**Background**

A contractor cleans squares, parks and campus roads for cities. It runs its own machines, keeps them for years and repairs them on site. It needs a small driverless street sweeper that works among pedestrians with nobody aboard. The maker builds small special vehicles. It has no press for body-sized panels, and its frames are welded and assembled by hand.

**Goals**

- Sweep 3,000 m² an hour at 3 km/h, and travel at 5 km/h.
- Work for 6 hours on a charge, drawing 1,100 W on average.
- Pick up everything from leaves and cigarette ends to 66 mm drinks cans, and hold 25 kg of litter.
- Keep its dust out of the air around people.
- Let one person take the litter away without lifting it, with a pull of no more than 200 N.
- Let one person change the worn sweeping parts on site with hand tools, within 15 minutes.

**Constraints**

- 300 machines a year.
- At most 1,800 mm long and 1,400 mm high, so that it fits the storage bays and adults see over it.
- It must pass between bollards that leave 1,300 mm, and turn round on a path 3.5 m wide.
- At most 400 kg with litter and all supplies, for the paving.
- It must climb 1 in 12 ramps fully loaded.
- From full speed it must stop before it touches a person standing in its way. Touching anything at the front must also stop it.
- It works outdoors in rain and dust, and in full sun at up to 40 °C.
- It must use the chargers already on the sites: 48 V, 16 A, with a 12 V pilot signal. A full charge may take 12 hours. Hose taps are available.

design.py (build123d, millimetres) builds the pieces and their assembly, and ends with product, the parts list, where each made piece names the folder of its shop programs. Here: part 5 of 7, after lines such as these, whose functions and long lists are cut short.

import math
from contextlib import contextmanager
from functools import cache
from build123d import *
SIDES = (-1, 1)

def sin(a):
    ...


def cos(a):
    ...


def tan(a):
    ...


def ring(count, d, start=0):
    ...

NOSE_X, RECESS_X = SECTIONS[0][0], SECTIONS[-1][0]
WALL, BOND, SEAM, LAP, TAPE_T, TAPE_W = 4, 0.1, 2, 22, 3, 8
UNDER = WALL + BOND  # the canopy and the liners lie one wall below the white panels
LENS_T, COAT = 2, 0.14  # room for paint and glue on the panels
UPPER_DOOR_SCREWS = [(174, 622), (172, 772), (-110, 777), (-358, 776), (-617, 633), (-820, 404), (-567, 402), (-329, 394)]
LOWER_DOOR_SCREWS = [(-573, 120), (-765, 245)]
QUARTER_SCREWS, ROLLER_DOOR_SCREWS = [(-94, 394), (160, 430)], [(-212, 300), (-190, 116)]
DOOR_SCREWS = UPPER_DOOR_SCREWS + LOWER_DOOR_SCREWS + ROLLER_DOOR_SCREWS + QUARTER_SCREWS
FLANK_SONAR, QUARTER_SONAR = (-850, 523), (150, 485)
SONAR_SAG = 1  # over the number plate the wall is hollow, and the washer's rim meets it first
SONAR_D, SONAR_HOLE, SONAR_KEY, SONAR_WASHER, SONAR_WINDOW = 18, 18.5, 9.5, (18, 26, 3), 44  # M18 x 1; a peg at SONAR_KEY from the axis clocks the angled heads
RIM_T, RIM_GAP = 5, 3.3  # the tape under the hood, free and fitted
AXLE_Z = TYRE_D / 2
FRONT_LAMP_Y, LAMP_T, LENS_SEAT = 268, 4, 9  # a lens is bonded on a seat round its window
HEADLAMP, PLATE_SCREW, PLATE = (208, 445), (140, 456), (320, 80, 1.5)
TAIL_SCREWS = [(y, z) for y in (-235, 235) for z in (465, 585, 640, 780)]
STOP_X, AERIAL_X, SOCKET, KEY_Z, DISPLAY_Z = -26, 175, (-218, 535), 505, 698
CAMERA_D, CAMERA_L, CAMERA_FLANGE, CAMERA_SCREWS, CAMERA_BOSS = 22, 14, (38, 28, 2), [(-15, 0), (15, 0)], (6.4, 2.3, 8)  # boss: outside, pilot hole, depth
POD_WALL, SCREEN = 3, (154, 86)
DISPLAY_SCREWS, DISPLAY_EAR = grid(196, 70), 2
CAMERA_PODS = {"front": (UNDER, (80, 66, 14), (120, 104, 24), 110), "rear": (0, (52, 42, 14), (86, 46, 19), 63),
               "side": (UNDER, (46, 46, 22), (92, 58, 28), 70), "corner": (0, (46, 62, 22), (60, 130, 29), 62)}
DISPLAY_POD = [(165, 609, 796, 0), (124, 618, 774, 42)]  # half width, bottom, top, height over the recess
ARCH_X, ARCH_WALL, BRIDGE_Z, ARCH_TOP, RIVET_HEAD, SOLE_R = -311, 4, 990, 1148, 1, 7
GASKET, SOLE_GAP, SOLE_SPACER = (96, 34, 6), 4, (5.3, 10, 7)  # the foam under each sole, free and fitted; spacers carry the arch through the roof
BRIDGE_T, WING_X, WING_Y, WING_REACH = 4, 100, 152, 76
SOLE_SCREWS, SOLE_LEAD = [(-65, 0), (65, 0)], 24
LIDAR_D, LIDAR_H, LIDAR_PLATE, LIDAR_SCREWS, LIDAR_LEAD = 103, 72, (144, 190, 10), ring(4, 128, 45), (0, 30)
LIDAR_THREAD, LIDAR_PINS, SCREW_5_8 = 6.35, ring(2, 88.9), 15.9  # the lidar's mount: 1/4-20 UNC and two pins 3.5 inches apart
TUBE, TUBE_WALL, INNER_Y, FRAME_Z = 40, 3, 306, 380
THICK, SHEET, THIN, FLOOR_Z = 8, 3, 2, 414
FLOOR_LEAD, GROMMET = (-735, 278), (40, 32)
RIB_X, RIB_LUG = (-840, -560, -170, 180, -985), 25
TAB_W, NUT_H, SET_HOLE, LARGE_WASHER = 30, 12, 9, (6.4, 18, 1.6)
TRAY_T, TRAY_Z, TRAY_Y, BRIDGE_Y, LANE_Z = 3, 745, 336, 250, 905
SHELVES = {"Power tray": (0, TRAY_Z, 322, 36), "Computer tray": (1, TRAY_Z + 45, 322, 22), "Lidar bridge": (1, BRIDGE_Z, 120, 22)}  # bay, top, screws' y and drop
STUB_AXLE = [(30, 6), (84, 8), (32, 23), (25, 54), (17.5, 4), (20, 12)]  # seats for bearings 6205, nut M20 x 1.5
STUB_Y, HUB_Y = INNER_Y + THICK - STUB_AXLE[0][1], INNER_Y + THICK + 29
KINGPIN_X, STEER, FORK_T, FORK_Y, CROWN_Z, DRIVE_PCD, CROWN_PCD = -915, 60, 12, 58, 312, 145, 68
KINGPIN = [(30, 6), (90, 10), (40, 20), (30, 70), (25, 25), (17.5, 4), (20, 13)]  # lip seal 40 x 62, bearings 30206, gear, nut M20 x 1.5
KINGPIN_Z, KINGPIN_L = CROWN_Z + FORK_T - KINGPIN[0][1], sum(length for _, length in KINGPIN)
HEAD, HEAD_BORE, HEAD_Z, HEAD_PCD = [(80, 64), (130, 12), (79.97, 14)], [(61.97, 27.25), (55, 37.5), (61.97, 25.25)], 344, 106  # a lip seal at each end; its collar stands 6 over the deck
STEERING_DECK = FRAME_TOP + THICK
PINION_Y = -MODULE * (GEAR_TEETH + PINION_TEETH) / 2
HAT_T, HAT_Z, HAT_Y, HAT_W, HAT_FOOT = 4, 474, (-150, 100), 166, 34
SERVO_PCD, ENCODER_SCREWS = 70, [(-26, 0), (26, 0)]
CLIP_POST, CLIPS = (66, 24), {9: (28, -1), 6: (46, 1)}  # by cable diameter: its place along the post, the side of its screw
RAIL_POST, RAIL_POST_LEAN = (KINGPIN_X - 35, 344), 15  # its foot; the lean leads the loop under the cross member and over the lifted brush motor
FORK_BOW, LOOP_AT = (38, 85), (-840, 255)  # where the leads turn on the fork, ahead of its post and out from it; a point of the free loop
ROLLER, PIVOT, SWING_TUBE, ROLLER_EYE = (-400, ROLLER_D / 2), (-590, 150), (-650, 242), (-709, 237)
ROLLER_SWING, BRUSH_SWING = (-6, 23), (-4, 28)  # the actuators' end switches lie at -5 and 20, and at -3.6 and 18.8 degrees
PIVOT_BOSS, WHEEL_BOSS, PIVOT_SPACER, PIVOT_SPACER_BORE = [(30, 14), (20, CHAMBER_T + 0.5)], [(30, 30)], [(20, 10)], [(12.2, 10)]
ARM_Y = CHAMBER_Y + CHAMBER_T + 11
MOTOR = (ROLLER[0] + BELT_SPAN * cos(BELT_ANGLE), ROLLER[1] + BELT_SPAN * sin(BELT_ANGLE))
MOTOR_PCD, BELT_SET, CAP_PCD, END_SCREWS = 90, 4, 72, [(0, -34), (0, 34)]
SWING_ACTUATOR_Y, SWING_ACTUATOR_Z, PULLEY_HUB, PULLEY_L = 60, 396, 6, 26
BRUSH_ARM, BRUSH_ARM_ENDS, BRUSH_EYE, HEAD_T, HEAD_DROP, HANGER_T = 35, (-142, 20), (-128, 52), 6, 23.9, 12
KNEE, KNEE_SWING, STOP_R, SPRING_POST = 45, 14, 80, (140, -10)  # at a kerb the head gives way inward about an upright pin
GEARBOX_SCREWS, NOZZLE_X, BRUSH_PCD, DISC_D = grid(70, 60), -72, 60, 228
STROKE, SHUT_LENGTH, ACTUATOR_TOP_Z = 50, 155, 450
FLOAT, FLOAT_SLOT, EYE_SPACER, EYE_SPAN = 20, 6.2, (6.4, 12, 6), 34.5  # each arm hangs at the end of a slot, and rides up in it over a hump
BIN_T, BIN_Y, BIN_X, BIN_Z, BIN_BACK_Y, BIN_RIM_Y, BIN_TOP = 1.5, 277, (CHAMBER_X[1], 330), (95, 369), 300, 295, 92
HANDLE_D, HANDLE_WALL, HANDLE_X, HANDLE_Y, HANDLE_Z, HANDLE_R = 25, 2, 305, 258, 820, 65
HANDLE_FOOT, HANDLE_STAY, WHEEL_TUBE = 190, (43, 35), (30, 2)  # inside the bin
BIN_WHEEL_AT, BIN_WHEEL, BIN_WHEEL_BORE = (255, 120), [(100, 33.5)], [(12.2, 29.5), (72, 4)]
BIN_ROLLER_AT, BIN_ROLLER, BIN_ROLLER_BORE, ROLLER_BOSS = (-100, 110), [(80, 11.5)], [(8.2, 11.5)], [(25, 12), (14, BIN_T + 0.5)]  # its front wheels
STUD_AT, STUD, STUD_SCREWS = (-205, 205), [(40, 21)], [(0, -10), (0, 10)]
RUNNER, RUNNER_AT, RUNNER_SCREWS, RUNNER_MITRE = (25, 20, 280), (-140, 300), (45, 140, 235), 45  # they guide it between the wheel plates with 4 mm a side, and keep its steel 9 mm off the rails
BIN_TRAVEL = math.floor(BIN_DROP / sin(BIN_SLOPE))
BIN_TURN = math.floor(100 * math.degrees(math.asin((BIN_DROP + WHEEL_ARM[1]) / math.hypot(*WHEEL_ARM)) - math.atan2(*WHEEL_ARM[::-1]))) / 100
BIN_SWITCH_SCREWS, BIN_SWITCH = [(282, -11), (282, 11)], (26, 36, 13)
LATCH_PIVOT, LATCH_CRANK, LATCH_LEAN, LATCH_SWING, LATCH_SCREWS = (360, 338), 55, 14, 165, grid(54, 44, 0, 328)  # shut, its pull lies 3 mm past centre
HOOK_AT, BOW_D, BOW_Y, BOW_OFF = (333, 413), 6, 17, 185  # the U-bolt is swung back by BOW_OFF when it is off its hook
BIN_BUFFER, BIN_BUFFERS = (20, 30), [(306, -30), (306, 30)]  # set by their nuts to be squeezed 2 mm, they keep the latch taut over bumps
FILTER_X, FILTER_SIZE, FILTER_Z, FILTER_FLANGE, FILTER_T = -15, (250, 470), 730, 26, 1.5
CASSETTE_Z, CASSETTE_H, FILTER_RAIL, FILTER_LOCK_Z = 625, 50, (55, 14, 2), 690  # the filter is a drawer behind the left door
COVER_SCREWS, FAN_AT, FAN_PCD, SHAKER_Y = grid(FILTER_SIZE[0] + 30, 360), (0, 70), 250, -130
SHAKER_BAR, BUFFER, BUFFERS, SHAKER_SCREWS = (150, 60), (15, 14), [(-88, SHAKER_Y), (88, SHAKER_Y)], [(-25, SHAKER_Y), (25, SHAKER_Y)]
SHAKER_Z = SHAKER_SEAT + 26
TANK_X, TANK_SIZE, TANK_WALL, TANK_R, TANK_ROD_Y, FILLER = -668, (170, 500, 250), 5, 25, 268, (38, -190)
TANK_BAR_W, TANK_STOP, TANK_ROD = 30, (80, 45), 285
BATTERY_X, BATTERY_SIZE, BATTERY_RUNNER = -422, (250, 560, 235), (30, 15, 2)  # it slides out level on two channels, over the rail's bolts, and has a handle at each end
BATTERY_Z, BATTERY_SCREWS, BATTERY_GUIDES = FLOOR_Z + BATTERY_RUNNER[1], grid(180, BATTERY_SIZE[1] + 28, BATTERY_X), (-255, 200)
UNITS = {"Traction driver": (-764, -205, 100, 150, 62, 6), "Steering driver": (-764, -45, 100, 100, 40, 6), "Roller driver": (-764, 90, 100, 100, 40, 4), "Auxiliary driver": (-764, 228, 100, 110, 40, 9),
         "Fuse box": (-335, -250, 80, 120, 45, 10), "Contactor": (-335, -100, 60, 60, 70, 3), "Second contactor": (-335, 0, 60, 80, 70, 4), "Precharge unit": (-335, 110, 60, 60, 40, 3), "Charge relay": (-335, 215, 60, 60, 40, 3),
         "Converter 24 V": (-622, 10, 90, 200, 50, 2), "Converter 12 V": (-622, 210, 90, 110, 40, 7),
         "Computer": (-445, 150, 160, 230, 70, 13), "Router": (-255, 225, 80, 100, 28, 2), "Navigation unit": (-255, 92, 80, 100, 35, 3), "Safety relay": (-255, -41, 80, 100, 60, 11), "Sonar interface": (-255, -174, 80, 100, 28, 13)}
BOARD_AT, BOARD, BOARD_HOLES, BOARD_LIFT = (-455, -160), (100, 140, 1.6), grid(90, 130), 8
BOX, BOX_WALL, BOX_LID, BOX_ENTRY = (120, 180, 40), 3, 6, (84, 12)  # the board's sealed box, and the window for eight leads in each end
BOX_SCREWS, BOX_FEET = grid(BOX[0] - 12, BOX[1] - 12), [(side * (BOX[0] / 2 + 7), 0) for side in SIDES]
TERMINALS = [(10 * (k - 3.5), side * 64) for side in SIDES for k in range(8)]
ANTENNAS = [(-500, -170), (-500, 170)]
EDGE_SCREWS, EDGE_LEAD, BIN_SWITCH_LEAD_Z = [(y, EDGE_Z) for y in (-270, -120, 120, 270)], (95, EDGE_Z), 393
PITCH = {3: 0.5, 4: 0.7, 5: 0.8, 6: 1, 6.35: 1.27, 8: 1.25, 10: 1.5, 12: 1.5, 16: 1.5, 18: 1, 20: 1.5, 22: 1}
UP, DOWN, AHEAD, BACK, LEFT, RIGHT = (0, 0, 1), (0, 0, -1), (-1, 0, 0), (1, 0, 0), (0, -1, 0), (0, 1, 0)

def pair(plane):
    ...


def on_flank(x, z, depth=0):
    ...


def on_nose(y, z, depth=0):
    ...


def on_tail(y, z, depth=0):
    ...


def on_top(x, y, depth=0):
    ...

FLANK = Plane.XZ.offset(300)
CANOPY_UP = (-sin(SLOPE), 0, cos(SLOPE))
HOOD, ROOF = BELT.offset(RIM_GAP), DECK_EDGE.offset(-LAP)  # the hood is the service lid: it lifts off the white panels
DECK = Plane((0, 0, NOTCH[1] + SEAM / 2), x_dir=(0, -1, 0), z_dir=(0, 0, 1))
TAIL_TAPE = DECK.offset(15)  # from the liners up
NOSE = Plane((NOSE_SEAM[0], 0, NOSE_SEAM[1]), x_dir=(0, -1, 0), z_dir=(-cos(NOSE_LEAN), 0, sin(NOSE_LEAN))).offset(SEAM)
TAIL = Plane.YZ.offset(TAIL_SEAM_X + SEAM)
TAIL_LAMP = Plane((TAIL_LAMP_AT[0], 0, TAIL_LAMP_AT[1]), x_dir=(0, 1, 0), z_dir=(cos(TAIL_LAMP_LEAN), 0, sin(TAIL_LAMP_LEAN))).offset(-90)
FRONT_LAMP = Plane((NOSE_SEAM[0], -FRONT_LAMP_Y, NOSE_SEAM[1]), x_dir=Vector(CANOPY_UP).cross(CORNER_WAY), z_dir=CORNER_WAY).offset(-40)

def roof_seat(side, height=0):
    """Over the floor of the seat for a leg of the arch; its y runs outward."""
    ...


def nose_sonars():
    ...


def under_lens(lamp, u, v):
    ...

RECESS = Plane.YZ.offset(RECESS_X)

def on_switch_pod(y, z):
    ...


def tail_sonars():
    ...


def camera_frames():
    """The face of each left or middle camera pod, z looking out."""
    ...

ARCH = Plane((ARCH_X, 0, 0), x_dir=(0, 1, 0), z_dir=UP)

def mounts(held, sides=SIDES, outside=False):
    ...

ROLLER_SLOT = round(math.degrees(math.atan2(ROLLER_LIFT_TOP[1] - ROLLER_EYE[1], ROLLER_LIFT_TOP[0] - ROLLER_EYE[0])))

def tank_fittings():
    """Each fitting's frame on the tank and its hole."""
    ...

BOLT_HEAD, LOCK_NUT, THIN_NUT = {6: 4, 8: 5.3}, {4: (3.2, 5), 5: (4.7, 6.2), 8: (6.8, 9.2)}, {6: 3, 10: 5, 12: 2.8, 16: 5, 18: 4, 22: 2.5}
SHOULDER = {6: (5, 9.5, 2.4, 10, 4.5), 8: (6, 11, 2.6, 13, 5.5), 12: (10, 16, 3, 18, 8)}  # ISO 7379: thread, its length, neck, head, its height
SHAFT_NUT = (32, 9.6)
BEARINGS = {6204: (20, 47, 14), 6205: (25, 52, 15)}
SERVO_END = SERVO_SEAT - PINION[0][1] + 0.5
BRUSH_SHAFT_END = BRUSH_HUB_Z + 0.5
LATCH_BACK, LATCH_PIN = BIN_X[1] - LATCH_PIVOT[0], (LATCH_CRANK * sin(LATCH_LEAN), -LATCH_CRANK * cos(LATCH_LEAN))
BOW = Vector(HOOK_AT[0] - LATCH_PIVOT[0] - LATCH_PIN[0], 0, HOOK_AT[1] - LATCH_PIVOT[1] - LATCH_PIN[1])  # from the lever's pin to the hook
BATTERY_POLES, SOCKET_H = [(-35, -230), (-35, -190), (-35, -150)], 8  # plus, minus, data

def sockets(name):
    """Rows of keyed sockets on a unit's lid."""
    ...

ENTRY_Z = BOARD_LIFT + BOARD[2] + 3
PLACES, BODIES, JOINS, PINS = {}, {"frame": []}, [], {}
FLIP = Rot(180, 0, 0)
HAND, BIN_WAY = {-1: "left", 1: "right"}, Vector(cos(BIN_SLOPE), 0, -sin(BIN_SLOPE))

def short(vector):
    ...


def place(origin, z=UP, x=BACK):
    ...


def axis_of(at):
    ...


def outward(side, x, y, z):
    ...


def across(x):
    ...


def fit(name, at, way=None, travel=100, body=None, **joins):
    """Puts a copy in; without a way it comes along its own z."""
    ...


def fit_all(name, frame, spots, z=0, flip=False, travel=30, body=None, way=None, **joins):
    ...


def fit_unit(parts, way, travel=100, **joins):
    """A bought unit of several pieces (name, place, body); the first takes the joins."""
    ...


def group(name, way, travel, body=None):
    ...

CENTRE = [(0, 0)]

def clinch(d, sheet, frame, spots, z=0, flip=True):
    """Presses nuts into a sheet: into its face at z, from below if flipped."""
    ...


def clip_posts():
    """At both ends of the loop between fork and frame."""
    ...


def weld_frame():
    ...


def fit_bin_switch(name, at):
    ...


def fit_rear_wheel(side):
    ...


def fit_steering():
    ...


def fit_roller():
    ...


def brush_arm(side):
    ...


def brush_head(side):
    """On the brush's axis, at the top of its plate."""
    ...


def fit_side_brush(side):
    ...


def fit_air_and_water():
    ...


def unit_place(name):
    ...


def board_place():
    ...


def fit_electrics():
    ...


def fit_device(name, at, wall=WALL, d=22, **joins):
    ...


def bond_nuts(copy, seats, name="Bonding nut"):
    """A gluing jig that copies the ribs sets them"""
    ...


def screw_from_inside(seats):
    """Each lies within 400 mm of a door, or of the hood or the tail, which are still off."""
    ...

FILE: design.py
def screw_from_outside(seats):
    for seat in seats:
        at = seat.offset(WALL + COAT).location
        fit("Large washer M6", at, travel=10)
        fit("Button screw M6x25", at * Pos(0, 0, LARGE_WASHER[2]), travel=30)


def fit_camera(name, frame, panel):
    fit(name, frame.location, glue=[panel])
    fit("Camera", frame.location, travel=30)
    fit_all("Tapping screw", frame.location, CAMERA_SCREWS, CAMERA_FLANGE[2])


def fit_sonar(name, at, wall=WALL):
    """The rubber washer beds the nut on the curved wall."""
    fit(name, at.location, travel=40)
    fit("Rubber washer", at.offset(-wall).location * FLIP, travel=25)
    fit("Panel nut M18", at.offset(-wall - SONAR_WASHER[2]).location * FLIP, travel=25)


def fit_canopy():
    """Roof, arch and bridge are built on a bench, and go on and off as one."""
    _, top, y, drop = SHELVES["Lidar bridge"]
    screws, ends = [(side * y, top - drop) for side in SIDES], ((RIB_X[1], 1), (RIB_X[2] + SHEET, -1))
    with group("canopy", UP, 250):
        roof = fit("Roof", ROOF.location)
        bond_nuts(roof, mounts("Roof"))
        fit("Hood tape", HOOD.location, -HOOD.y_dir, 30, glue=[roof])
        fit_device("Stop button", on_top(STOP_X, 0, UNDER), WALL + 0.04)
        for side, frame in zip(SIDES, pair(camera_frames()["side"])):
            fit_camera(f"Side camera pod {HAND[side]}", frame, roof)
        for side in SIDES:
            fit("Arch gasket", roof_seat(side).location, glue=[roof])
        with group("arch", UP, 200):
            arch = fit("Arch", ARCH.location)
            for side in SIDES:
                fit_all("Rivet nut", roof_seat(side).location, SOLE_SCREWS, SOLE_GAP, True, crimp=[arch])
            fit_all("Rivet nut", Pos(ARCH_X, 0, 0), LIDAR_SCREWS, ARCH_TOP, crimp=[arch])
        for side in SIDES:
            fit_all("Sole spacer", roof_seat(side).location, SOLE_SCREWS, SOLE_GAP - RIVET_HEAD, True)
        with group("lidar bridge", DOWN, 200):
            bridge = fit("Lidar bridge", Pos(0, 0, top))
            for x, way in ends:
                clinch(5, bridge, across(x), screws, way * (SHEET + BRIDGE_T), way < 0)
            for at in ANTENNAS:
                fit_device("Antenna", Plane((*at, top)), BRIDGE_T)
            fit_device("Gland", Plane(roof_seat(1, -WALL - BRIDGE_T).location * FLIP), BRIDGE_T, 12)
        for side in SIDES:
            fit_all("Cap screw M5x25", roof_seat(side).location, SOLE_SCREWS, -WALL - BRIDGE_T, True)
    for x, way in ends:
        fit_all("Cap screw M5x10", across(x), screws, flip=way > 0, way=[(-way * 25, 0, 0), (0, 0, LANE_Z - top + drop), (-way * 600, 0, 0)])
    screw_from_inside(mounts("Roof"))
    plate = Pos(ARCH_X, 0, ARCH_TOP + RIVET_HEAD)
    with group("lidar", UP, 50):
        fit_all("Dowel", plate, LIDAR_PINS, 2, press=[fit("Lidar plate", plate)])
        fit_unit([(name, plate * Pos(0, 0, LIDAR_PLATE[2]), "frame") for name in ("Lidar", "Lidar window")], UP)
        fit("Lidar screw", plate * FLIP, travel=30)
    fit_all("Button screw M5x25", plate, LIDAR_SCREWS, LIDAR_PLATE[2])


def fit_hood():
    with group("hood", CANOPY_UP, 250):
        hood = fit("Hood", HOOD.location)
        bond_nuts(hood, mounts("Hood", outside=True), "Bonding spacer")
        fit("Rim tape", HOOD.offset(-RIM_T).location, -HOOD.z_dir, 30, glue=[hood])
        fit_camera("Front camera pod", camera_frames()["front"], hood)
    screw_from_outside(mounts("Hood", outside=True))

def fit_panels():
    frames = camera_frames()
    for side, flank in zip(SIDES, pair(FLANK)):
        hand, out, here = HAND[side], (0, side, 0), lambda at: pair(at)[side > 0]
        with group(f"{hand} side", out, 200):
            liner = fit(f"Liner {hand}", flank.location)
            bond_nuts(liner, mounts("Liner", [side]) + [here(on_flank(*at, UNDER + WALL)) for at in DOOR_SCREWS])
            fit(f"Side panel {hand}", flank.location, glue=[liner])
            fit_sonar("Sonar", here(on_flank(*FLANK_SONAR)))
        screw_from_inside(mounts("Liner", [side]))
    with group("deck", UP, 200):
        deck = fit("Deck", DECK.location)
        bond_nuts(deck, mounts("Deck"))
        bond_nuts(deck, mounts("Deck", outside=True), "Bonding spacer")
        fit("Tail tape", TAIL_TAPE.location, BACK, 30, glue=[deck])
        fit_device("Aerial", on_top(AERIAL_X, 0), WALL + 0.02, 12)
    screw_from_inside(mounts("Deck"))
    screw_from_outside(mounts("Deck", outside=True))
    with group("nose", AHEAD, 300):
        nose = fit("Nose", NOSE.location)
        bond_nuts(nose, mounts("Nose"))
        for at in nose_sonars():
            fit_sonar("Angled sonar", at, WALL + SONAR_SAG * (abs(at.origin.Y) < PLATE[0] / 2))
        for side, at, glass in zip(SIDES, pair(on_nose(-HEADLAMP[0], HEADLAMP[1])), pair(FRONT_LAMP)):
            fit_device("Headlamp", at, glue=[nose])  # lamp and nut are bedded in sealant
            fit(f"Front lamp {HAND[side]}", NOSE.location, travel=40, glue=[nose])
            fit(f"Front lens {HAND[side]}", glass.location, glue=[nose])
    screw_from_inside(mounts("Nose"))
    plate = place((NOSE_X, 0, 0), AHEAD, LEFT)
    fit("Number plate", plate)
    fit_all("Button screw M6x12", plate, [(side * PLATE_SCREW[0], PLATE_SCREW[1]) for side in SIDES], PLATE[2])
    with group("upper tail", BACK, 150):
        tail = fit("Upper tail", TAIL.location)
        for name in ("Red lamp", "Turn lamp left", "Turn lamp right"):
            fit(name, TAIL.location, travel=40, glue=[tail])
        fit("Brake lens", TAIL_LAMP.location, glue=[tail])
        for side, glass in zip(SIDES, pair(TAIL_LAMP)):
            fit(f"Turn lens {HAND[side]}", glass.location * Pos(side * 0.4, 0, -0.08), glue=[tail])
        fit_camera("Rear camera pod", frames["rear"], tail)
        pod, display = fit("Display pod", RECESS.location, glue=[tail]), RECESS.location * Pos(0, DISPLAY_Z, DISPLAY_POD[1][3] - POD_WALL)
        bond_nuts(pod, [Plane(display * Pos(*at)) for at in DISPLAY_SCREWS])
        fit("Display", display * Pos(0, 0, -BOND), AHEAD)
        fit_all("Cap screw M6x10", display, DISPLAY_SCREWS, -BOND - NUT_H - DISPLAY_EAR, True, 60)
    with group("lower tail", BACK, 150):
        tail = fit("Lower tail", TAIL.location)
        fit_device("Charge socket", on_tail(*SOCKET))
        for side, frame in zip(SIDES, pair(frames["corner"])):
            fit_camera(f"Corner camera pod {HAND[side]}", frame, tail)
        fit("Switch pod", RECESS.location, glue=[tail])
        fit_device("Key switch", on_switch_pod(0, KEY_Z).offset(BOND), POD_WALL + BOND)
        for at in tail_sonars():
            fit_sonar("Sonar", at.offset(BOND), POD_WALL + BOND)
    fit_all("Button screw M5x10", RECESS.location, TAIL_SCREWS)
    fit("Battery", Pos(BATTERY_X, 0, BATTERY_Z), LEFT, 800)  # through the left door
    for side in SIDES:
        fit_all("Cap screw M6x12", Pos(), [at for at in BATTERY_SCREWS if at[1] * side > 0], BATTERY_Z + 4, way=[(0, 0, 60), (0, side * 250, 0)])
    fit("Filter", Pos(FILTER_X, 0, CASSETTE_Z), LEFT, 720)
    fit("Wing screw M6x10", outward(-1, FILTER_X, FILTER_SIZE[1] / 2 + FILTER_T + 3, FILTER_LOCK_Z), travel=30)
    for side, flank in zip(SIDES, pair(FLANK)):
        for name, screws in (("Quarter", QUARTER_SCREWS), ("Roller door", ROLLER_DOOR_SCREWS), ("Lower door", LOWER_DOOR_SCREWS), ("Upper door", UPPER_DOOR_SCREWS)):
            if name == "Quarter":
                with group(f"{HAND[side]} quarter", (0, side, 0), 100):
                    fit(f"{name} {HAND[side]}", flank.location)
                    fit_sonar("Sonar", pair(on_flank(*QUARTER_SONAR))[side > 0])
            else:
                fit(f"{name} {HAND[side]}", flank.location)
            for at in screws:
                fit("Button screw M6x16", pair(on_flank(*at, -COAT))[side > 0].location, travel=25)


def fit_bin():
    back = across(BIN_X[1] - THIN)
    with group("bin", [BIN_WAY * BIN_TRAVEL, (450, 0, 0)], 0, "bin"):
        floor = fit("Bin floor", Pos(0, 0, BIN_Z[0]))
        walls = [fit(f"Bin side {HAND[side]}", at.location, weld=[floor]) for side, at in zip(SIDES, pair(Plane.XZ.offset(BIN_Y - BIN_T)))]
        fit("Wheel tube", outward(1, BIN_WHEEL_AT[0], BIN_T - BIN_Y, BIN_WHEEL_AT[1]), UP, 300, weld=walls)
        x, y = BIN_X[1] - THIN - HANDLE_STAY[0] / 2, BIN_Y - BIN_T - HANDLE_STAY[1] / 2
        stays = [fit("Handle stay", Pos(x, side * y, HANDLE_FOOT - SHEET), travel=200, weld=[wall]) for side, wall in zip(SIDES, walls)]
        plate = fit("Bin back", back, travel=130, weld=[floor, *walls, *stays])
        collars = [fit("Handle collar", Pos(HANDLE_X, side * HANDLE_Y, BIN_Z[1]), weld=[plate]) for side in SIDES]
        fit("Bin handle", place((HANDLE_X, 0, HANDLE_FOOT), UP, RIGHT), travel=200, weld=[*collars, *stays])
        for side, wall in zip(SIDES, walls):
            fit("Wheel boss", outward(side, BIN_WHEEL_AT[0], BIN_Y, BIN_WHEEL_AT[1]), weld=[wall])
            fit("Roller boss", outward(side, BIN_ROLLER_AT[0], BIN_Y - BIN_T - ROLLER_BOSS[0][1], BIN_ROLLER_AT[1]), (0, -side, 0), 30, weld=[wall])
        clinch(5, plate, back, LATCH_SCREWS)
        clinch(4, plate, Pos(), BIN_SWITCH_SCREWS, BIN_Z[1] - THIN)
        clinch(6, plate, Pos(), BIN_BUFFERS, BIN_Z[1] - THIN)
        fit_all("Thin nut M6", Pos(), BIN_BUFFERS, BIN_Z[1])
        fit_all("Bin buffer", Pos(), BIN_BUFFERS, BIN_Z[1] + THIN_NUT[6])
        fit_bin_switch("Bin magnet", Pos(BIN_SWITCH_SCREWS[0][0], 0, BIN_Z[1]))
        for side in SIDES:
            seat = outward(side, BIN_WHEEL_AT[0], BIN_Y + WHEEL_BOSS[0][1], BIN_WHEEL_AT[1])
            fit("Bin wheel", seat * Pos(0, 0, 0.25), body=f"{HAND[side]} bin wheel")
            fit("Shoulder screw 12x30", seat)
            seat = outward(side, BIN_ROLLER_AT[0], BIN_Y + 0.5, BIN_ROLLER_AT[1])
            fit("Bin roller", seat * Pos(0, 0, 0.25), body=f"{HAND[side]} bin roller")
            fit("Shoulder screw 8x12", seat)
            for name, at, screws in (("Bin runner", RUNNER_AT, [(s, 0) for s in RUNNER_SCREWS]), ("Bin stud", STUD_AT, STUD_SCREWS)):
                seat = outward(side, at[0], BIN_Y, at[1])
                fit(name, seat, travel=30)
                fit_all("Button screw M6x20", seat, screws, -BIN_T, True)
    pivot = Pos(LATCH_PIVOT[0], 0, LATCH_PIVOT[1])
    bow = pivot * place(across_at(LATCH_PIN), BOW, Vector(RIGHT).cross(BOW))
    fit_unit([("Latch base", pivot, "bin"), ("Latch lever", pivot, "latch"), ("Latch grip", pivot, "latch"), ("Latch bolt", bow, "latch bolt")], [(0, 0, 12), (80, 0, 0)])
    JOINS.append(["Latch grip-1", "Latch lever-1", "glue"])  # the grip comes dipped onto the lever
    fit_all("Button screw M5x8", back, LATCH_SCREWS, THIN + 3, body="bin")


def lay_out():
    weld_frame()
    fit_steering()
    fit_air_and_water()
    fit_roller()
    for side in SIDES:
        fit_rear_wheel(side)
        fit_side_brush(side)
    fit_electrics()
    fit_canopy()
    fit_panels()
    fit_hood()
    fit_bin()


# ---- What is made, of what, and what is bought
STEEL, BLACK, WHITE = "mild steel S235", "black paint", "white paint"
MADE = {
    (STEEL, BLACK): "Rail, Rail sleeve, Clip post, Cross member, Tail member, Nose post left, Nose post right, Bumper, Bumper arm, Guard arm, Guard bar, Filter mouth, Filter rail, Spout, Floor plate, Steering plate, Bin lid, Wheel plate, Bin rail, Hanger, Filter wall, Filter end, Front rib, Second rib, Third rib, Rear rib, Tail bracket, Catch, Catch hook, Clevis, Tank stop, Battery runner, "
                    "Fork crown, Fork leg, Fork gusset, Chamber roof, Chamber side, Chamber front, Chamber rear, Roller hatch, Pivot boss, Drive arm, Idler arm, Swing tube, Tube end, Idler link, Lift lever, Lift cheek, Brush arm, Brush plate, "
                    "Bin floor, Bin side left, Bin side right, Bin back, Bin handle, Handle collar, Handle stay, Wheel tube, Wheel boss, Roller boss",
    ("stainless steel 304", "bright steel"): "Brush pin, Knee spring",
    (STEEL, "zinc steel"): "Servo bridge, Side strip, Cross strip, Shaker bar, Tank bar, Nose bracket, Shaker weight, Hub spacer, Roller washer, Hub washer",
    ("steel C45", "zinc steel"): "Steering head, Stub axle, Wheel hub, Drive hub, Idler hub",
    ("alloy steel 42CrMo4", "zinc steel"): "Kingpin",  # from bar that is sold quenched and tempered, about 30 HRC
    ("steel C45", "blackened steel"): "Steering gear, Steering pinion",
    ("aluminium 6061-T6", "aluminium"): "Bearing cap, Brush hub, Magnet carrier",
    ("aluminium 5052-H32", BLACK): "Lidar plate",
    ("aluminium 5052-H32", "aluminium"): "Power tray, Computer tray, Lidar bridge, Filter cover, Number plate, Belt guard",
    ("ABS", WHITE): "Side panel left, Side panel right, Upper door left, Upper door right, Lower door left, Lower door right, Deck, Nose, Upper tail, Display pod, Rear camera pod",
    ("ABS", BLACK): "Roof, Hood, Quarter left, Quarter right, Roller door left, Roller door right, Lower tail, Switch pod, Front camera pod, Side camera pod left, Side camera pod right, Corner camera pod left, Corner camera pod right",
    ("ABS", "grey plastic"): "Liner left, Liner right",
    ("PC", "#f59a0a plastic"): "Front lens left, Front lens right, Turn lens left, Turn lens right",
    ("PC", "#b81e32 plastic"): "Brake lens",
    ("HDPE", "black plastic"): "Arch",
    ("HDPE", "white plastic"): "Tank",
    ("acetal (POM)", "#e8e2b8 plastic"): "Bin wheel",
    ("acetal (POM)", "black plastic"): "Bin roller, Bin runner, Bin stud, Pivot spacer",
    ("rubber NR", "#8c1c24 plastic"): "Side skirt",
    ("rubber NR", "black rubber"): "Cross skirt, Litter flap",
    ("foam", "black rubber"): "Bin seal, Arch gasket",
    ("FR4", "green plastic"): "Controller board"}


def thread(d, start, end, male=False):
    return {"male": male, "d": d, "pitch": PITCH[d], "from": list(start), "to": list(end)}


def tapped(d, spots, z0, z1):
    return [thread(d, (*at, z0), (*at, z1)) for at in spots]


def neck(length, d=22):
    return [thread(d, (0, 0, 0), (0, 0, -length), True)]


def bought(what, material, finish, grams, threads=(), **more):
    return {"bought": what, "material": material, "finish": finish, "grams": grams, **({"threads": threads} if threads else {}), **more}


def standard_parts():
    families = {"Cap screw": "ISO4762", "Button screw": "ISO7380", "Bolt": "ISO4017", "Set screw": "ISO4026", "Lock nut": "ISO10511", "Thin nut": "ISO4035", "Washer": "ISO7089", "Clinch nut": "CLINCH", "Stud": "STUD", "Dowel": "ISO2338"}
    parts = {name: {"bought": f"{families[kind]} {size}"} for name in PLACES for kind, _, size in [name.rpartition(" ")] if kind in families}
    parts |= {f"Bearing {number} {which}": bought(f"sealed ball bearing {number}-2RS, {bore} x {d} x {width}", "bearing steel 100Cr6", "ground steel", round(d * d * width / 600))
              for number, (bore, d, width) in BEARINGS.items() for which in ("inner", "outer")}
    return parts | {"Dowel": {"bought": "ISO2338 4x12"}, "Tank rod": {"bought": f"ROD M8x{TANK_ROD}"}, "Tapping screw": {"bought": "TAPPING 2.9x9.5"}}


DRIVE_UNIT = "drive wheel 300 x 80: brushless gear motor 48 V 800 W, 22:1, with 12 N m spring brake, its hand release and Hall encoder"
SERVO_UNIT = "servo motor 48 V 200 W with encoder and 20:1 planetary gearbox"
ROLLER_UNIT = "brushless motor 48 V 500 W 1500 rpm, 80 flange, keyed shaft 14"
BRUSH_UNIT = "right-angle gear motor 24 V 90 W, 30:1, 100 rpm, keyed shaft 15"
LIFT_UNIT = "electric linear actuator 24 V 750 N, 10 mm/s, stroke 50, self-locking, with end switches and 10 kohm position potentiometer"
FAN_UNIT, SHAKER_UNIT = "centrifugal fan with brushless motor 24 V 200 W 3000 rpm", "foot-mounted dc motor 24 V 30 W 3000 rpm"
LATCH_UNIT, TAPER_UNIT = "over-centre toggle draw latch with adjustable M6 U-bolt and red grip, 100 mm draw, 3000 N", "taper roller bearing 30206, 30 x 62 x 17.25"
WHEEL_UNIT, SIDE_BRUSH, LIDAR_UNIT = "solid-tyred wheel 300 x 85, six holes on 105", "conical side brush 440, three holes on 60", "16-beam lidar 12 V 8 W, IP67"
BOX_UNIT = "enclosure 120 x 180 x 40 with board pillars and two entry windows, IP66"
CONTACTOR = "dc contactor 48 V 100 A with mirror contact, coil 12 V"
RATINGS = {"Traction driver": ("brushless motor driver 48 V 50 A with brake output, two-channel safe torque off, safe direction, two safe speed limits and a safe creep signal, CAN with CANopen Safety", 1100), "Steering driver": ("servo driver 48 V 15 A with safe position from two encoders, CAN with CANopen Safety", 450), "Roller driver": ("brushless motor driver 48 V 30 A, CAN", 500),
           "Auxiliary driver": ("seven-channel dc motor driver 24 V, 15 A a channel and 50 A in all, each channel fused, three potentiometer inputs, CAN with 120 ohm terminator", 700), "Fuse box": ("fuse box 58 V with 80 A main fuse, six branch fuses and minus bar", 600),
           "Contactor": (CONTACTOR, 430), "Second contactor": (f"{CONTACTOR}, with precharge terminals", 450), "Precharge unit": ("precharge relay 48 V with 22 ohm 50 W resistor and voltage check, coil 12 V", 200),
           "Charge relay": ("charge relay 58 V 30 A, normally open, with a socket for its coil, closed by the charger's 12 V pilot, drops on reverse current", 250),
           "Converter 24 V": ("dc converter 48 to 24 V 1200 W, common minus, current-limited", 1500), "Converter 12 V": ("dc converter 48 to 12 V 240 W, common minus, with remote on-off and five fused outputs", 600), "Computer": ("fanless vehicle computer 12 V 60 W, two CAN ports with 120 ohm terminators", 2800),
           "Router": ("cellular router 12 V 5 W", 250), "Navigation unit": ("inertial and two-antenna satellite navigation unit 12 V 5 W", 350), "Safety relay": ("configurable safety relay 12 V with six two-channel inputs, four separately switched two-channel outputs and contactor feedback", 350),
           "Sonar interface": ("ten-channel ultrasonic interface 12 V 3 W, CAN", 200)}
BOUGHT = {
    "Drive motor": bought(DRIVE_UNIT, "steel", "dark grey paint", 11000, tapped(8, ring(6, DRIVE_PCD), FORK_Y, FORK_Y - 10)),
    "Drive wheel": bought(DRIVE_UNIT, "steel", "black rubber", 7000),
    "Servo": bought(SERVO_UNIT, "aluminium", BLACK, 2200, tapped(5, ring(4, SERVO_PCD, 45), 0, 12)),
    "Servo shaft": bought(SERVO_UNIT, "steel", "bright steel", 100, tapped(6, CENTRE, SERVO_END, SERVO_END + 14)),
    "Encoder": bought("absolute magnetic encoder 12 V, 14 bit", "aluminium", "aluminium", 80),
    "Magnet": bought("diametrically magnetised disc magnet 6 x 3, N35, nickel-plated", "neodymium", "nickel", 0.6),
    "Roller motor": bought(ROLLER_UNIT, "aluminium", BLACK, 3400, tapped(6, ring(4, MOTOR_PCD, 45), 0, -12)),
    "Roller motor shaft": bought(ROLLER_UNIT, "steel", "bright steel", 100),
    "Small pulley": bought("timing pulley 5MGT, 20 teeth, 15 mm belt, two flanges, bore 14, keyway", "aluminium", "aluminium", 35, [thread(4, (0, 7, PULLEY_HUB / 2), (0, 12, PULLEY_HUB / 2))]),
    "Large pulley": bought("timing pulley 5MGT, 80 teeth, 15 mm belt, no flanges, bore 20, keyway", "aluminium", "aluminium", 630),
    "Belt": bought("timing belt GT3 5MGT, 15 wide, endless, 850 long, 170 teeth", "rubber", "black rubber", 44, flexible=True),
    "Roller brush": bought("roller brush 270 x 548, V-pattern bristles on a plastic core with hexagon sockets 28", "PP", "dark grey plastic", 3500),
    "Brush motor": bought(BRUSH_UNIT, "aluminium", BLACK, 2600, tapped(6, GEARBOX_SCREWS, 0, 14)),
    "Brush shaft": bought(BRUSH_UNIT, "steel", "bright steel", 150, tapped(6, CENTRE, BRUSH_SHAFT_END, BRUSH_SHAFT_END + 14)),
    "Brush disc": bought(SIDE_BRUSH, "PP", "grey plastic", 450),
    "Bristles": bought(SIDE_BRUSH, "PA6", "#2c2c30 plastic", 650),
    "Actuator": bought(LIFT_UNIT, "aluminium", "aluminium", 670),
    "Actuator rod": bought(LIFT_UNIT, "stainless steel", "chrome", 220),
    "Rear rim": bought(WHEEL_UNIT, "steel", "#2a2a2c paint", 1900),
    "Rear tyre": bought(WHEEL_UNIT, "rubber", "black rubber", 3700),
    "Taper cup": bought(TAPER_UNIT, "bearing steel 100Cr6", "ground steel", 76),
    "Taper cone": bought(TAPER_UNIT, "bearing steel 100Cr6", "ground steel", 154),
    "Shaft seal": bought("rotary shaft seal 40 x 62 x 7, type A, nbr", "rubber", "black rubber", 27),
    "Bush": bought("flanged plain bush 12 x 14 x 9, flange 20, plastic", "filled pa6 with solid lubricant", "dark grey plastic", 0.8),
    "Bush 20": bought("flanged plain bush 20 x 23 x 16.5, flange 30, plastic", "filled pa6 with solid lubricant", "dark grey plastic", 3.1),
    "Eye spacer": bought("round spacer M6 x 6, bore 6.4, outside 12, nylon", "PA6", "white plastic", 0.6),
    "Large washer M6": bought("large washer ISO 7093 M6, 6.4 x 18 x 1.6", "stainless steel", "bright steel", 2.8),
    **{f"Wing screw M{d}x{n}": bought(f"wing screw M{d} x {n}, DIN 316, zinc steel", "zinc steel", "zinc steel", grams, neck(n, d)) for d, n, grams in ((6, 10, 13), (8, 16, 27))},
    "Rubber buffer": bought("soft anti-vibration bobbin, 40 Shore A, 15 across and 15 high, tapped M4 at both ends", "rubber", "black rubber", 7, tapped(4, CENTRE, 0, 4) + tapped(4, CENTRE, BUFFER[1], BUFFER[1] - 4)),
    **{f"Shoulder screw {d}x{n}": bought(f"shoulder screw {d} x {n}, M{size}, ISO 7379, 12.9", "alloy steel 12.9", "blackened steel", grams, [thread(size, (0, 0, -waist), (0, 0, -long), True)])
       for d, n, grams in ((6, 30, 10.4), (6, 40, 12.6), (8, 12, 11.5), (12, 20, 40), (12, 30, 49)) for size, long, waist, *_ in [SHOULDER[d]]},
    **{f"Clip {d}": bought(f"rubber-lined steel P-clip for a {d} mm cable and an M5 screw", "zinc steel", "zinc steel", 6) for d in CLIPS},
    **{f"Key {w}x{h}x20": bought(f"parallel key DIN6885 A {w} x {h} x 20, steel C45", "steel C45", "bright steel", round(w * h / 7)) for w, h in ((8, 7), (6, 6))},
    "Shaft nut": bought("self-locking slotted shaft nut GUK M20x1.5 with nylon ring, 32 x 9.6", "steel", "zinc steel", 26, tapped(20, CENTRE, 0, SHAFT_NUT[1])),
    "Small washer M20": bought("small washer ISO 7092 M20, 21 x 34 x 3", "steel", "zinc steel", 13),
    "Lidar screw": bought("socket cap screw 1/4-20 UNC x 5/8", "stainless steel", "bright steel", 6, neck(SCREW_5_8, LIDAR_THREAD)),
    **{f"{seam} tape": bought("self-adhesive closed-cell EPDM foam tape 8 x 3", "foam", "black rubber", 3, flexible=True) for seam in ("Hood", "Tail")},
    "Rim tape": bought("self-adhesive EPDM foam tape 8 x 5", "foam", "black rubber", 8, flexible=True),
    "Sole spacer": bought("round spacer M5 x 7, bore 5.3, outside 10, aluminium", "aluminium", "aluminium", 1.1),
    "Bin buffer": bought("rubber stop buffer 20 x 30, 55 Shore A, one M6 stud 18 long", "rubber", "black rubber", 18, neck(18, 6)),
    "Rubber washer": bought("EPDM washer 18 x 26 x 3", "rubber", "black rubber", 1),
    "Panel nut M18": bought("hex lock nut M18x1, 24 across flats, 4 high", "PA6", "black plastic", 1.2, tapped(18, CENTRE, 0, 4)),
    "Panel nut M22": bought("hex lock nut M22x1, 26 across flats, 2.5 high", "brass", "nickel", 4.7, tapped(22, CENTRE, 0, 2.5)),
    "Panel nut M16": bought("hex lock nut M16x1.5, 22 across flats, 5 high", "brass", "nickel", 9, tapped(16, CENTRE, 0, 5)),
    "Panel nut M12": bought("hex lock nut M12x1.5, 15 across flats, 2.8 high", "brass", "nickel", 1.8, tapped(12, CENTRE, 0, 2.8)),
    "Rivet nut": bought("blind rivet nut M5, flat head, sheet 3-5.5, steel", "zinc steel", "zinc steel", 2.2, tapped(5, CENTRE, -9, -14.5)),
    "Cable bush": bought("push-in rubber cable bush for an 8.5 mm hole, bore 4.5, 42 long", "rubber", "black rubber", 2),
    "Grommet": bought("rubber grommet for a 40 mm hole, 40 x 32, 3 mm panel", "rubber", "black rubber", 6, flexible=True),
    "Gland": bought("cable gland M12x1.5 for 3.5 to 7 mm", "PA6", "grey plastic", 4, neck(7, 12)),
    "Bonding nut": bought("bonding nut M6 on a 22 mm disc", "stainless steel", "bright steel", 18, tapped(6, CENTRE, 0, NUT_H)),
    "Bonding spacer": bought("bonding spacer 12 high, bore 10, on a 22 mm disc", "stainless steel", "bright steel", 13),
    "Board box": bought(BOX_UNIT, "PC", "grey plastic", 170, tapped(4, BOX_SCREWS, BOX[2], BOX[2] - 10) + tapped(3, BOARD_HOLES, BOARD_LIFT, BOARD_LIFT - 6)),
    "Box lid": bought("lid 120 x 180 with moulded-in gasket, for the IP66 enclosure", "PC", "grey plastic", 90),
    "Cable entry": bought("slit rubber cable entry strip for eight leads of 4 to 5 mm, IP66", "rubber", "black rubber", 10),
    "Latch base": bought(LATCH_UNIT, "steel", "zinc steel", 220),
    "Latch lever": bought(LATCH_UNIT, "steel", "zinc steel", 110),
    "Latch grip": bought(LATCH_UNIT, "PVC", "#c01830 plastic", 30),
    "Latch bolt": bought(LATCH_UNIT, "steel", "zinc steel", 120),
    "Filter": bought("pleated drawer filter 245 x 470 x 50, 1.5 m2, washable polyester, in a frame with gaskets and grip", "PP", "#d8d2b8 plastic", 1800),
    "Duct": bought("flexible polyurethane air hose, bore 60, with wire helix", "rubber", "black rubber", 260, flexible=True),
    "Air hose": bought("flexible polyurethane air hose, bore 60, with wire helix, 360 long", "rubber", "black rubber", 160, flexible=True),
    "Blower": bought("flange-mounted in-line blower 12 V 30 W, 100 m3/h at 150 Pa, with thermostat, grille and keyed plug, spigot 60", "PA6", "black plastic", 380),
    "Hose clip": bought("worm-drive hose clip 50 to 70, DIN 3017", "stainless steel", "bright steel", 24),
    "Shaker motor": bought(SHAKER_UNIT, "steel", "zinc steel", 280),
    "Shaker shaft": bought(SHAKER_UNIT, "steel", "bright steel", 15),
    "Fan case": bought(FAN_UNIT, "steel", "grey paint", 2900),
    "Impeller": bought(FAN_UNIT, "aluminium", "aluminium", 350),
    "Pump": bought("diaphragm water pump 12 V 24 W, 2 l/min, with pressure switch and push-in ports 10 and 8", "PA6", "black plastic", 550),
    "Valve": bought("solenoid water valve 12 V 6 W, normally shut, one inlet and two outlets, push-in 8", "brass", "brass", 220),
    "Nozzle": bought("flat spray nozzle 0.1 l/min on an angled holder, push-in 8, M10 stud", "stainless steel", "bright steel", 70, neck(HEAD_T + 7, 10)),
    "Strainer": bought("spin-weld tank outlet with strainer, push-in 10", "HDPE", "white plastic", 12),
    "Filler": bought("spin-weld filler neck with vented cap", "HDPE", "blue plastic", 25),
    "Fill coupling": bought("bulkhead garden hose coupling M16 with check valve, push-in 12", "PA6", "black plastic", 25, neck(TUBE + 18, 16)),
    "Float valve": bought("spin-weld compact float valve, 10 bar, push-in 12", "HDPE", "white plastic", 50),
    "Overflow": bought("spin-weld overflow and vent pipe, bore 21", "HDPE", "white plastic", 45),
    "Level switch": bought("spin-weld float level switch 12 V with keyed plug", "HDPE", "white plastic", 20),
    "Drain cock": bought("spin-weld drain cock", "HDPE", "blue plastic", 20),
    "Safety edge": bought("two-channel pressure-sensitive safety edge 45 x 46 x 600 on its rail, with keyed plug", "rubber", "black rubber", 750, tapped(5, EDGE_SCREWS, 0, 8)),
    "Scanner": bought("outdoor safety laser scanner 12 V 6 W, 80 x 80 x 86, 3 m range over 270 degrees, switchable fields with two select inputs, two safety outputs, IP65, with keyed plug", "aluminium", "black plastic", 600),
    "Horn": bought("disc horn 12 V 12 W, 70 mm, M8 stud, with keyed plug", "steel", BLACK, 170, neck(16, 8)),
    "Bin switch": bought("two-channel coded magnetic safety switch 12 V, 26 x 36 x 13, with keyed plug", "PA6", "black plastic", 20),
    "Bin magnet": bought("coded magnet for a safety switch, 26 x 36 x 13", "PA6", "black plastic", 20),
    "Battery": bought("sealed lithium iron phosphate battery 48 V 150 Ah (51.2 V, 7.7 kWh), IP67, with protection board, fuse, thermistor, charge gauge on CAN, shrouded plugs and two handles", "steel", "dark blue paint", 56000),
    **{name: bought(f"{what}, IP65", "aluminium", "dark grey paint", grams) for name, (what, grams) in RATINGS.items()},
    "Stop button": bought("sealed one-piece emergency stop switch, 22 mm neck, twist release, 2 NC", "PA6", "#c01820 plastic", 60, neck(18)),
    "Key switch": bought("sealed one-piece key switch, 22 mm neck with locating lug, on-off", "zinc", "chrome", 70, neck(18)),
    "Charge socket": bought("capped charging socket 58 V 25 A with pilot pins and interlock contact, 22 mm", "PA6", "black plastic", 45, neck(18)),
    "Headlamp": bought("LED lamp 12 V 3 W, white, 22 mm neck, with keyed plug", "PC", "#eef2f4 plastic", 30, neck(18)),
    **{f"{end} lamp {hand}": bought("flexible potted LED strip 12 V 3 W, amber, with keyed plug", "PVC", "#f59a0a plastic", 28) for end in ("Front", "Turn") for hand in HAND.values()},
    "Red lamp": bought("flexible potted LED strip 12 V 6 W, red, with keyed plug", "PVC", "#b81e32 plastic", 95),
    "Antenna": bought("satellite antenna, 70 mm, 22 mm neck", "ABS", "white plastic", 120, neck(14)),
    "Aerial": bought("cellular whip aerial, M12 stud", "brass", "black plastic", 25, neck(14, 12)),
    "Sonar": bought("ultrasonic sensor head 40 kHz, M18x1, sealed under its rim, with keyed plug", "ABS", "black plastic", 12, neck(22, SONAR_D)),
    "Angled sonar": bought("ultrasonic sensor head 40 kHz, M18x1 with locating lug, face angled 20 degrees, sealed under its rim, with keyed plug", "ABS", "black plastic", 13, neck(22, SONAR_D)),
    "Camera": bought("wide-angle vehicle camera 12 V 1 W, 22 mm, with gasketed flange and keyed plug", "aluminium", "#181820 plastic", 15),
    "Display": bought("7 inch touch display 12 V 5 W, rear-mounted, with front gasket", "glass", "#4a5560 plastic", 350),
    "Lidar": bought(LIDAR_UNIT, "aluminium", "aluminium", 780, tapped(LIDAR_THREAD, CENTRE, 0, 7.1)),
    "Lidar window": bought(LIDAR_UNIT, "PC", "#101c38 plastic", 50)}


def piece_list():
    made = {name: {"folder": name.lower().replace(" ", "_"), "material": material, "finish": finish} for (material, finish), names in MADE.items() for name in names.split(", ")}
    for name, d, start, length in (("Kingpin", 20, KINGPIN_L, KINGPIN[-1][1]), ("Stub axle", 20, sum(n for _, n in STUB_AXLE), STUB_AXLE[-1][1])):
        made[name]["threads"] = [thread(d, (0, 0, start), (0, 0, start - length), True)]
    return made | standard_parts() | BOUGHT


def hinge(name, on, moves, at, axis, limits=None, **more):
    return {"name": name, "type": "hinge", "on": on, "moves": moves, "at": short(at), "axis": short(axis), **({"range": limits} if limits else {}), **more}


def slide(name, on, moves, at, axis, limits, **more):
    return {**hinge(name, on, moves, at, axis, limits, **more), "type": "slide"}


def drive(joint, fixed, moving, rated, peak, speed, brake=False):
    return {"joint": joint, "by": [fixed, moving], "rated": rated, "peak": peak, "speed": speed, "brake": brake}


def across_at(point, y=0):
    return point[0], y, point[1]


LIFTS = {"roller lift": "swing frame", "left lift": "left arm", "right lift": "right arm"}


def stroke(name):
    """The rod's travel from the working height to its two end switches."""
    top, foot = PINS[name]
    shut = math.ceil(10 * (SHUT_LENGTH - (foot - top).length) + 1) / 10
    return [shut, round(shut + STROKE - 0.2, 1)]


def float_way(name):
    return Vector(cos(ROLLER_SLOT), 0, sin(ROLLER_SLOT)) if name == "roller lift" else -axis_of(brush_arm(1))

def joint_list():
    joints = [hinge("steering", "frame", "fork", (KINGPIN_X, 0, HEAD_Z + 45), UP, [-STEER, STEER]),
              hinge("servo", "frame", "pinion", (KINGPIN_X, PINION_Y, HAT_Z), UP),
              hinge("traction", "fork", "front wheel", (KINGPIN_X, 0, AXLE_Z), LEFT),
              hinge("roller swing", "frame", "swing frame", across_at(PIVOT), LEFT, list(ROLLER_SWING)),
              hinge("roller", "swing frame", "roller", across_at(ROLLER), RIGHT),
              hinge("roller motor", "swing frame", "roller rotor", across_at(MOTOR, -ARM_Y), RIGHT),
              hinge("fan", "frame", "fan", (FILTER_X + FAN_AT[0], FAN_AT[1], FILTER_Z + 100), UP),
              hinge("shaker", "frame", "shaker", (FILTER_X, SHAKER_Y - 20, SHAKER_Z), LEFT),
              # Unlatched, the bin turns about its studs until its rear wheels stand on the road, and stays there until it is pulled down its rails
              {**slide("bin", "frame", "bin", across_at(STUD_AT), BIN_WAY, {"slide": [0, BIN_TRAVEL], "turn": [0, BIN_TURN]}, lifts_off=True, comes_out=True, after={"latch": LATCH_SWING, "latch bolt": BOW_OFF}, holds_by=["Latch bolt-1", "Catch hook-1"]), "type": "turn-slide", "about": list(RIGHT)},
              hinge("latch", "bin", "latch", across_at(LATCH_PIVOT), LEFT, [0, LATCH_SWING], after={"latch bolt": BOW_OFF}, holds_by="hand"),  # it locks past centre, and falls back when let go
              hinge("latch bolt", "latch", "latch bolt", Vector(across_at(LATCH_PIVOT)) + Vector(across_at(LATCH_PIN)), RIGHT, slack=True)]
    for side, hand in HAND.items():
        head = brush_head(side)
        joints += [hinge(f"{hand} wheel", "frame", f"{hand} wheel", (0, side * (HUB_Y + 30), AXLE_Z), LEFT),
                   hinge(f"{hand} arm", "frame", f"{hand} arm", brush_arm(side).position, RIGHT, list(BRUSH_SWING)),
                   hinge(f"{hand} knee", f"{hand} arm", f"{hand} head", (brush_arm(side) * Pos(-KNEE, 0, 0)).position, axis_of(head) * side, [0, KNEE_SWING]),
                   hinge(f"{hand} bin roller", "bin", f"{hand} bin roller", across_at(BIN_ROLLER_AT, side * (BIN_Y + 6)), LEFT),
                   hinge(f"{hand} brush", f"{hand} head", f"{hand} brush", head.position, axis_of(head) * side),
                   hinge(f"{hand} bin wheel", "bin", f"{hand} bin wheel", across_at(BIN_WHEEL_AT, side * (BIN_Y + WHEEL_BOSS[0][1] + 15)), LEFT)]
    for name, arm in LIFTS.items():
        top, foot = PINS[name]
        joints += [hinge(f"{name} case", "frame", f"{name} case", top, RIGHT, [-15, 15]),
                   slide(name, f"{name} case", f"{name} rod", (top + foot) / 2, (foot - top).normalized(), stroke(name), after={f"{name} float": 0}),
                   slide(f"{name} float", arm, f"{name} pin", foot, float_way(name), [0, FLOAT], after={name: 0}, holds_by="load")]
    return joints


def stop_list():
    stops = [{"joint": "bin.slide", "at": 0, "between": ["Bin floor-1", "Chamber rear-1"]}, {"joint": "latch", "at": 0, "between": ["Latch bolt-1", "Latch base-1"]}]
    for n, (name, slotted) in enumerate(zip(LIFTS, ("Lift lever-1", "Lift cheek-1", "Lift cheek-3")), 1):
        stops += [{"joint": f"{name} float", "at": at, "between": [f"Shoulder screw 6x40-{n}", slotted]} for at in (0, FLOAT)]
    for n, hand in enumerate(HAND.values(), 1):
        stops += [{"joint": f"{hand} knee", "at": at, "between": [f"Brush plate-{n}", f"Shoulder screw 12x30-{n + 1}"]} for at in (0, KNEE_SWING)]
    return stops


def drive_list():
    drives = [drive("traction", "Drive motor-1", "Drive wheel-1", 70, 150, 530, True), drive("steering", "Servo-1", "Servo shaft-1", 43, 110, 45),
              drive("roller", "Roller motor-1", "Roller motor shaft-1", 12, 25, 2250), drive("fan", "Fan case-1", "Impeller-1", 0.6, 0.7, 18000),
              drive("shaker", "Shaker motor-1", "Shaker shaft-1", 0.09, 0.22, 18000)]
    drives += [drive(f"{hand} brush", f"Brush motor-{n}", f"Brush shaft-{n}", 6, 12, 600) for n, hand in enumerate(HAND.values(), 1)]
    return drives + [drive(name, f"Actuator-{n}", f"Actuator rod-{n}", 750, 750, 10, True) for n, name in enumerate(LIFTS, 1)]  # their brake is the self-locking screw


def let_down(lever):
    """How far the bin has turned, and the latch's bolt, while the bin hangs on the hook with the lever so far open."""
    stud, pivot, hook = complex(*STUD_AT), complex(*LATCH_PIVOT), complex(*HOOK_AT) + 0.6j  # just off the throat's floor
    pin = pivot + complex(*LATCH_PIN) * complex(cos(lever), sin(lever)) - stud
    bearing = lambda v: math.degrees(math.atan2(v.imag, v.real))
    apart = math.degrees(math.acos((abs(pin) ** 2 + abs(hook - stud) ** 2 - BOW.length ** 2) / (2 * abs(pin) * abs(hook - stud))))
    turn = bearing(pin) + apart - bearing(hook - stud)
    bolt = bearing(complex(BOW.X, BOW.Z)) + lever - bearing((hook - stud) * complex(cos(turn), sin(turn)) - pin)
    return {"latch": lever, "latch bolt": round(bolt, 1), "bin.turn": round(turn, 2)}


def show():
    sweep = lambda turns: {"roller": 720 * turns, "left brush": 360 * turns, "right brush": 360 * turns, "fan": 1440 * turns}
    lifts = lambda up, ride=0: {**{name: up * max(stroke(name), key=abs) for name in LIFTS}, **{f"{name} float": ride for name in LIFTS}}
    return [{"move": lifts(1), "seconds": 0.8},
            {"move": lifts(0), "light": True, "seconds": 0.8},
            {"move": {"traction": 200, **sweep(1), **lifts(0)}, "seconds": 1.2, "steady": True},
            {"move": {"traction": 300, "steering": 35, **sweep(2), **lifts(0, FLOAT / 2)}, "seconds": 1, "steady": True},
            {"move": {"traction": 400, "steering": -35, "left knee": KNEE_SWING, **sweep(3), **lifts(0)}, "seconds": 1.2, "steady": True},
            {"move": {"steering": 0, "left knee": 0, "shaker": 1080, **lifts(0)}, "seconds": 0.5},
            *[{"move": {**let_down(lever), **lifts(0)}, "seconds": 0.1, "steady": True} for lever in range(20, 141, 20)],
            {"move": {"latch": LATCH_SWING, "latch bolt": LATCH_SWING, "bin.turn": BIN_TURN, **lifts(0)}, "seconds": 0.2},
            {"move": {"latch bolt": BOW_OFF, "bin.slide": BIN_TRAVEL, "bin.turn": 0, **lifts(0)}, "seconds": 1}]


# ---- Harness and hoses
BEND = 3.5  # radius of a cable's bends, in diameters
RED, POWER, SIGNAL, BUS, HOSE = "#c01820 plastic", "black rubber", "grey plastic", "#6a3d9a plastic", "blue plastic"


def lead(way, *points, moving=None):
    """One end of a cable: its points on the frame from the part outward, the way it runs on, and before these (body, points) on a link that moves."""
    return [Vector(p) for p in points], Vector(way).normalized(), moving


def points_on(at, *spots):
    return [(at * Pos(*p)).position for p in spots]


def plug(name, k):
    return lead(axis_of(unit_place(name)), *points_on(unit_place(name), (*sockets(name)[k], UNITS[name][4] + SOCKET_H)))


def terminal(k):
    """Straight out through the box's cable entry."""
    x, y = TERMINALS[k]
    return lead((0, y, 0), *points_on(board_place(), (x, y, ENTRY_Z - BOARD_LIFT)))


def pole(k):
    return lead(UP, (BATTERY_X + BATTERY_POLES[k][0], BATTERY_POLES[k][1], BATTERY_Z + BATTERY_SIZE[2] + SOCKET_H))


def behind(at, depth):
    return lead(-at.z_dir, at.offset(-depth).origin)


def camera_lead(which, hole, side=-1):
    face, hole = (pair(at)[side > 0] for at in (camera_frames()[which], hole.offset(-CAMERA_PODS[which][0])))
    return behind(face, CAMERA_L) if which == "corner" else lead(-hole.z_dir, face.offset(-CAMERA_L).origin, hole.offset(3).origin)


def lidar_lead():
    """Down the arch's right leg, and through the gland under its sole."""
    x, y = ARCH_X, LIDAR_LEAD[1]
    return lead(-roof_seat(1).z_dir, (x, y, ARCH_TOP + RIVET_HEAD + LIDAR_PLATE[2]), (x, y, 1133), (x, 95, 1124), roof_seat(1, 24).origin, roof_seat(1, -32).origin)


def fork_lead(d, dx):
    """Up the fork's leg and round into its clip, then in a level loop to the clip on the rail."""
    posts, along, off = clip_posts(), CLIPS[d][0], THICK + d / 2 + 2.3
    bow = points_on(posts["fork"], (along, -FORK_BOW[0], FORK_BOW[1]), (along, -FORK_BOW[0], off), (along, 10, off))
    clip, riser = points_on(posts["frame"], (along, 0, off), (along, BEND * d + 6, off))
    y, z = clip.Y, bow[0].Z
    up_leg = points_on(Pos(KINGPIN_X, 0, 0), (dx, 100, AXLE_Z + math.sqrt(54 ** 2 - dx ** 2)), (dx, 100, 245), (dx - 50, 134, 290), (dx - 50, 134, z))
    return lead(UP, (*LOOP_AT, z), (clip.X + (clip.Z - z) / tan(RAIL_POST_LEAN), y, z), riser, moving=("fork", up_leg + bow))


def floor_lead(side, dx, dy, body, points, z=FRAME_Z):
    """From a link that lifts, in a loop up through the floor plate."""
    return lead(UP, (FLOOR_LEAD[0] + dx, side * (FLOOR_LEAD[1] + dy), z), moving=(body, points))


def brush_lead(side):
    return floor_lead(side, -3, -9, f"{HAND[side]} head", points_on(brush_head(side), (31, -side * 100, 32), (90, -side * 100, 32)))


def nozzle_lead(side):
    return floor_lead(side, -6, 6, f"{HAND[side]} head", points_on(brush_head(side), (NOZZLE_X, 0, 32), (NOZZLE_X, 0, 85), (0, -side * 62, 85), (70, -side * 62, 85)))


def roller_lead():
    return floor_lead(-1, 9, 3, "swing frame", [Vector(MOTOR[0] - dx, -170, MOTOR[1]) for dx in (39, 48)], 345)


def actuator_lead(name):
    case = PLACES["Actuator"][list(LIFTS).index(name)]
    if name == "roller lift":
        return floor_lead(1, 9, 3, f"{name} case", points_on(case, (38, -20.5, 35), (38, -150, 35)))
    return lead(UP, PINS[name][0] + Vector(95, 0, 110), moving=(f"{name} case", points_on(case, (38, 0, 20), (38, 0, 0))))


def on_deck(at, dx, dy, z, way=UP):
    return lead(way, (at[0] + dx, at[1] + dy, STEERING_DECK + z))


def on_tank(name):
    return Plane(Pos(TANK_X, 0, FLOOR_Z + TANK_SIZE[2] / 2) * tank_fittings()[name][0].location)


def lamp_lead(lens_frame, u, v, side=-1):
    return behind(pair(under_lens(lens_frame, u, v))[side > 0], BOND + LAMP_T)
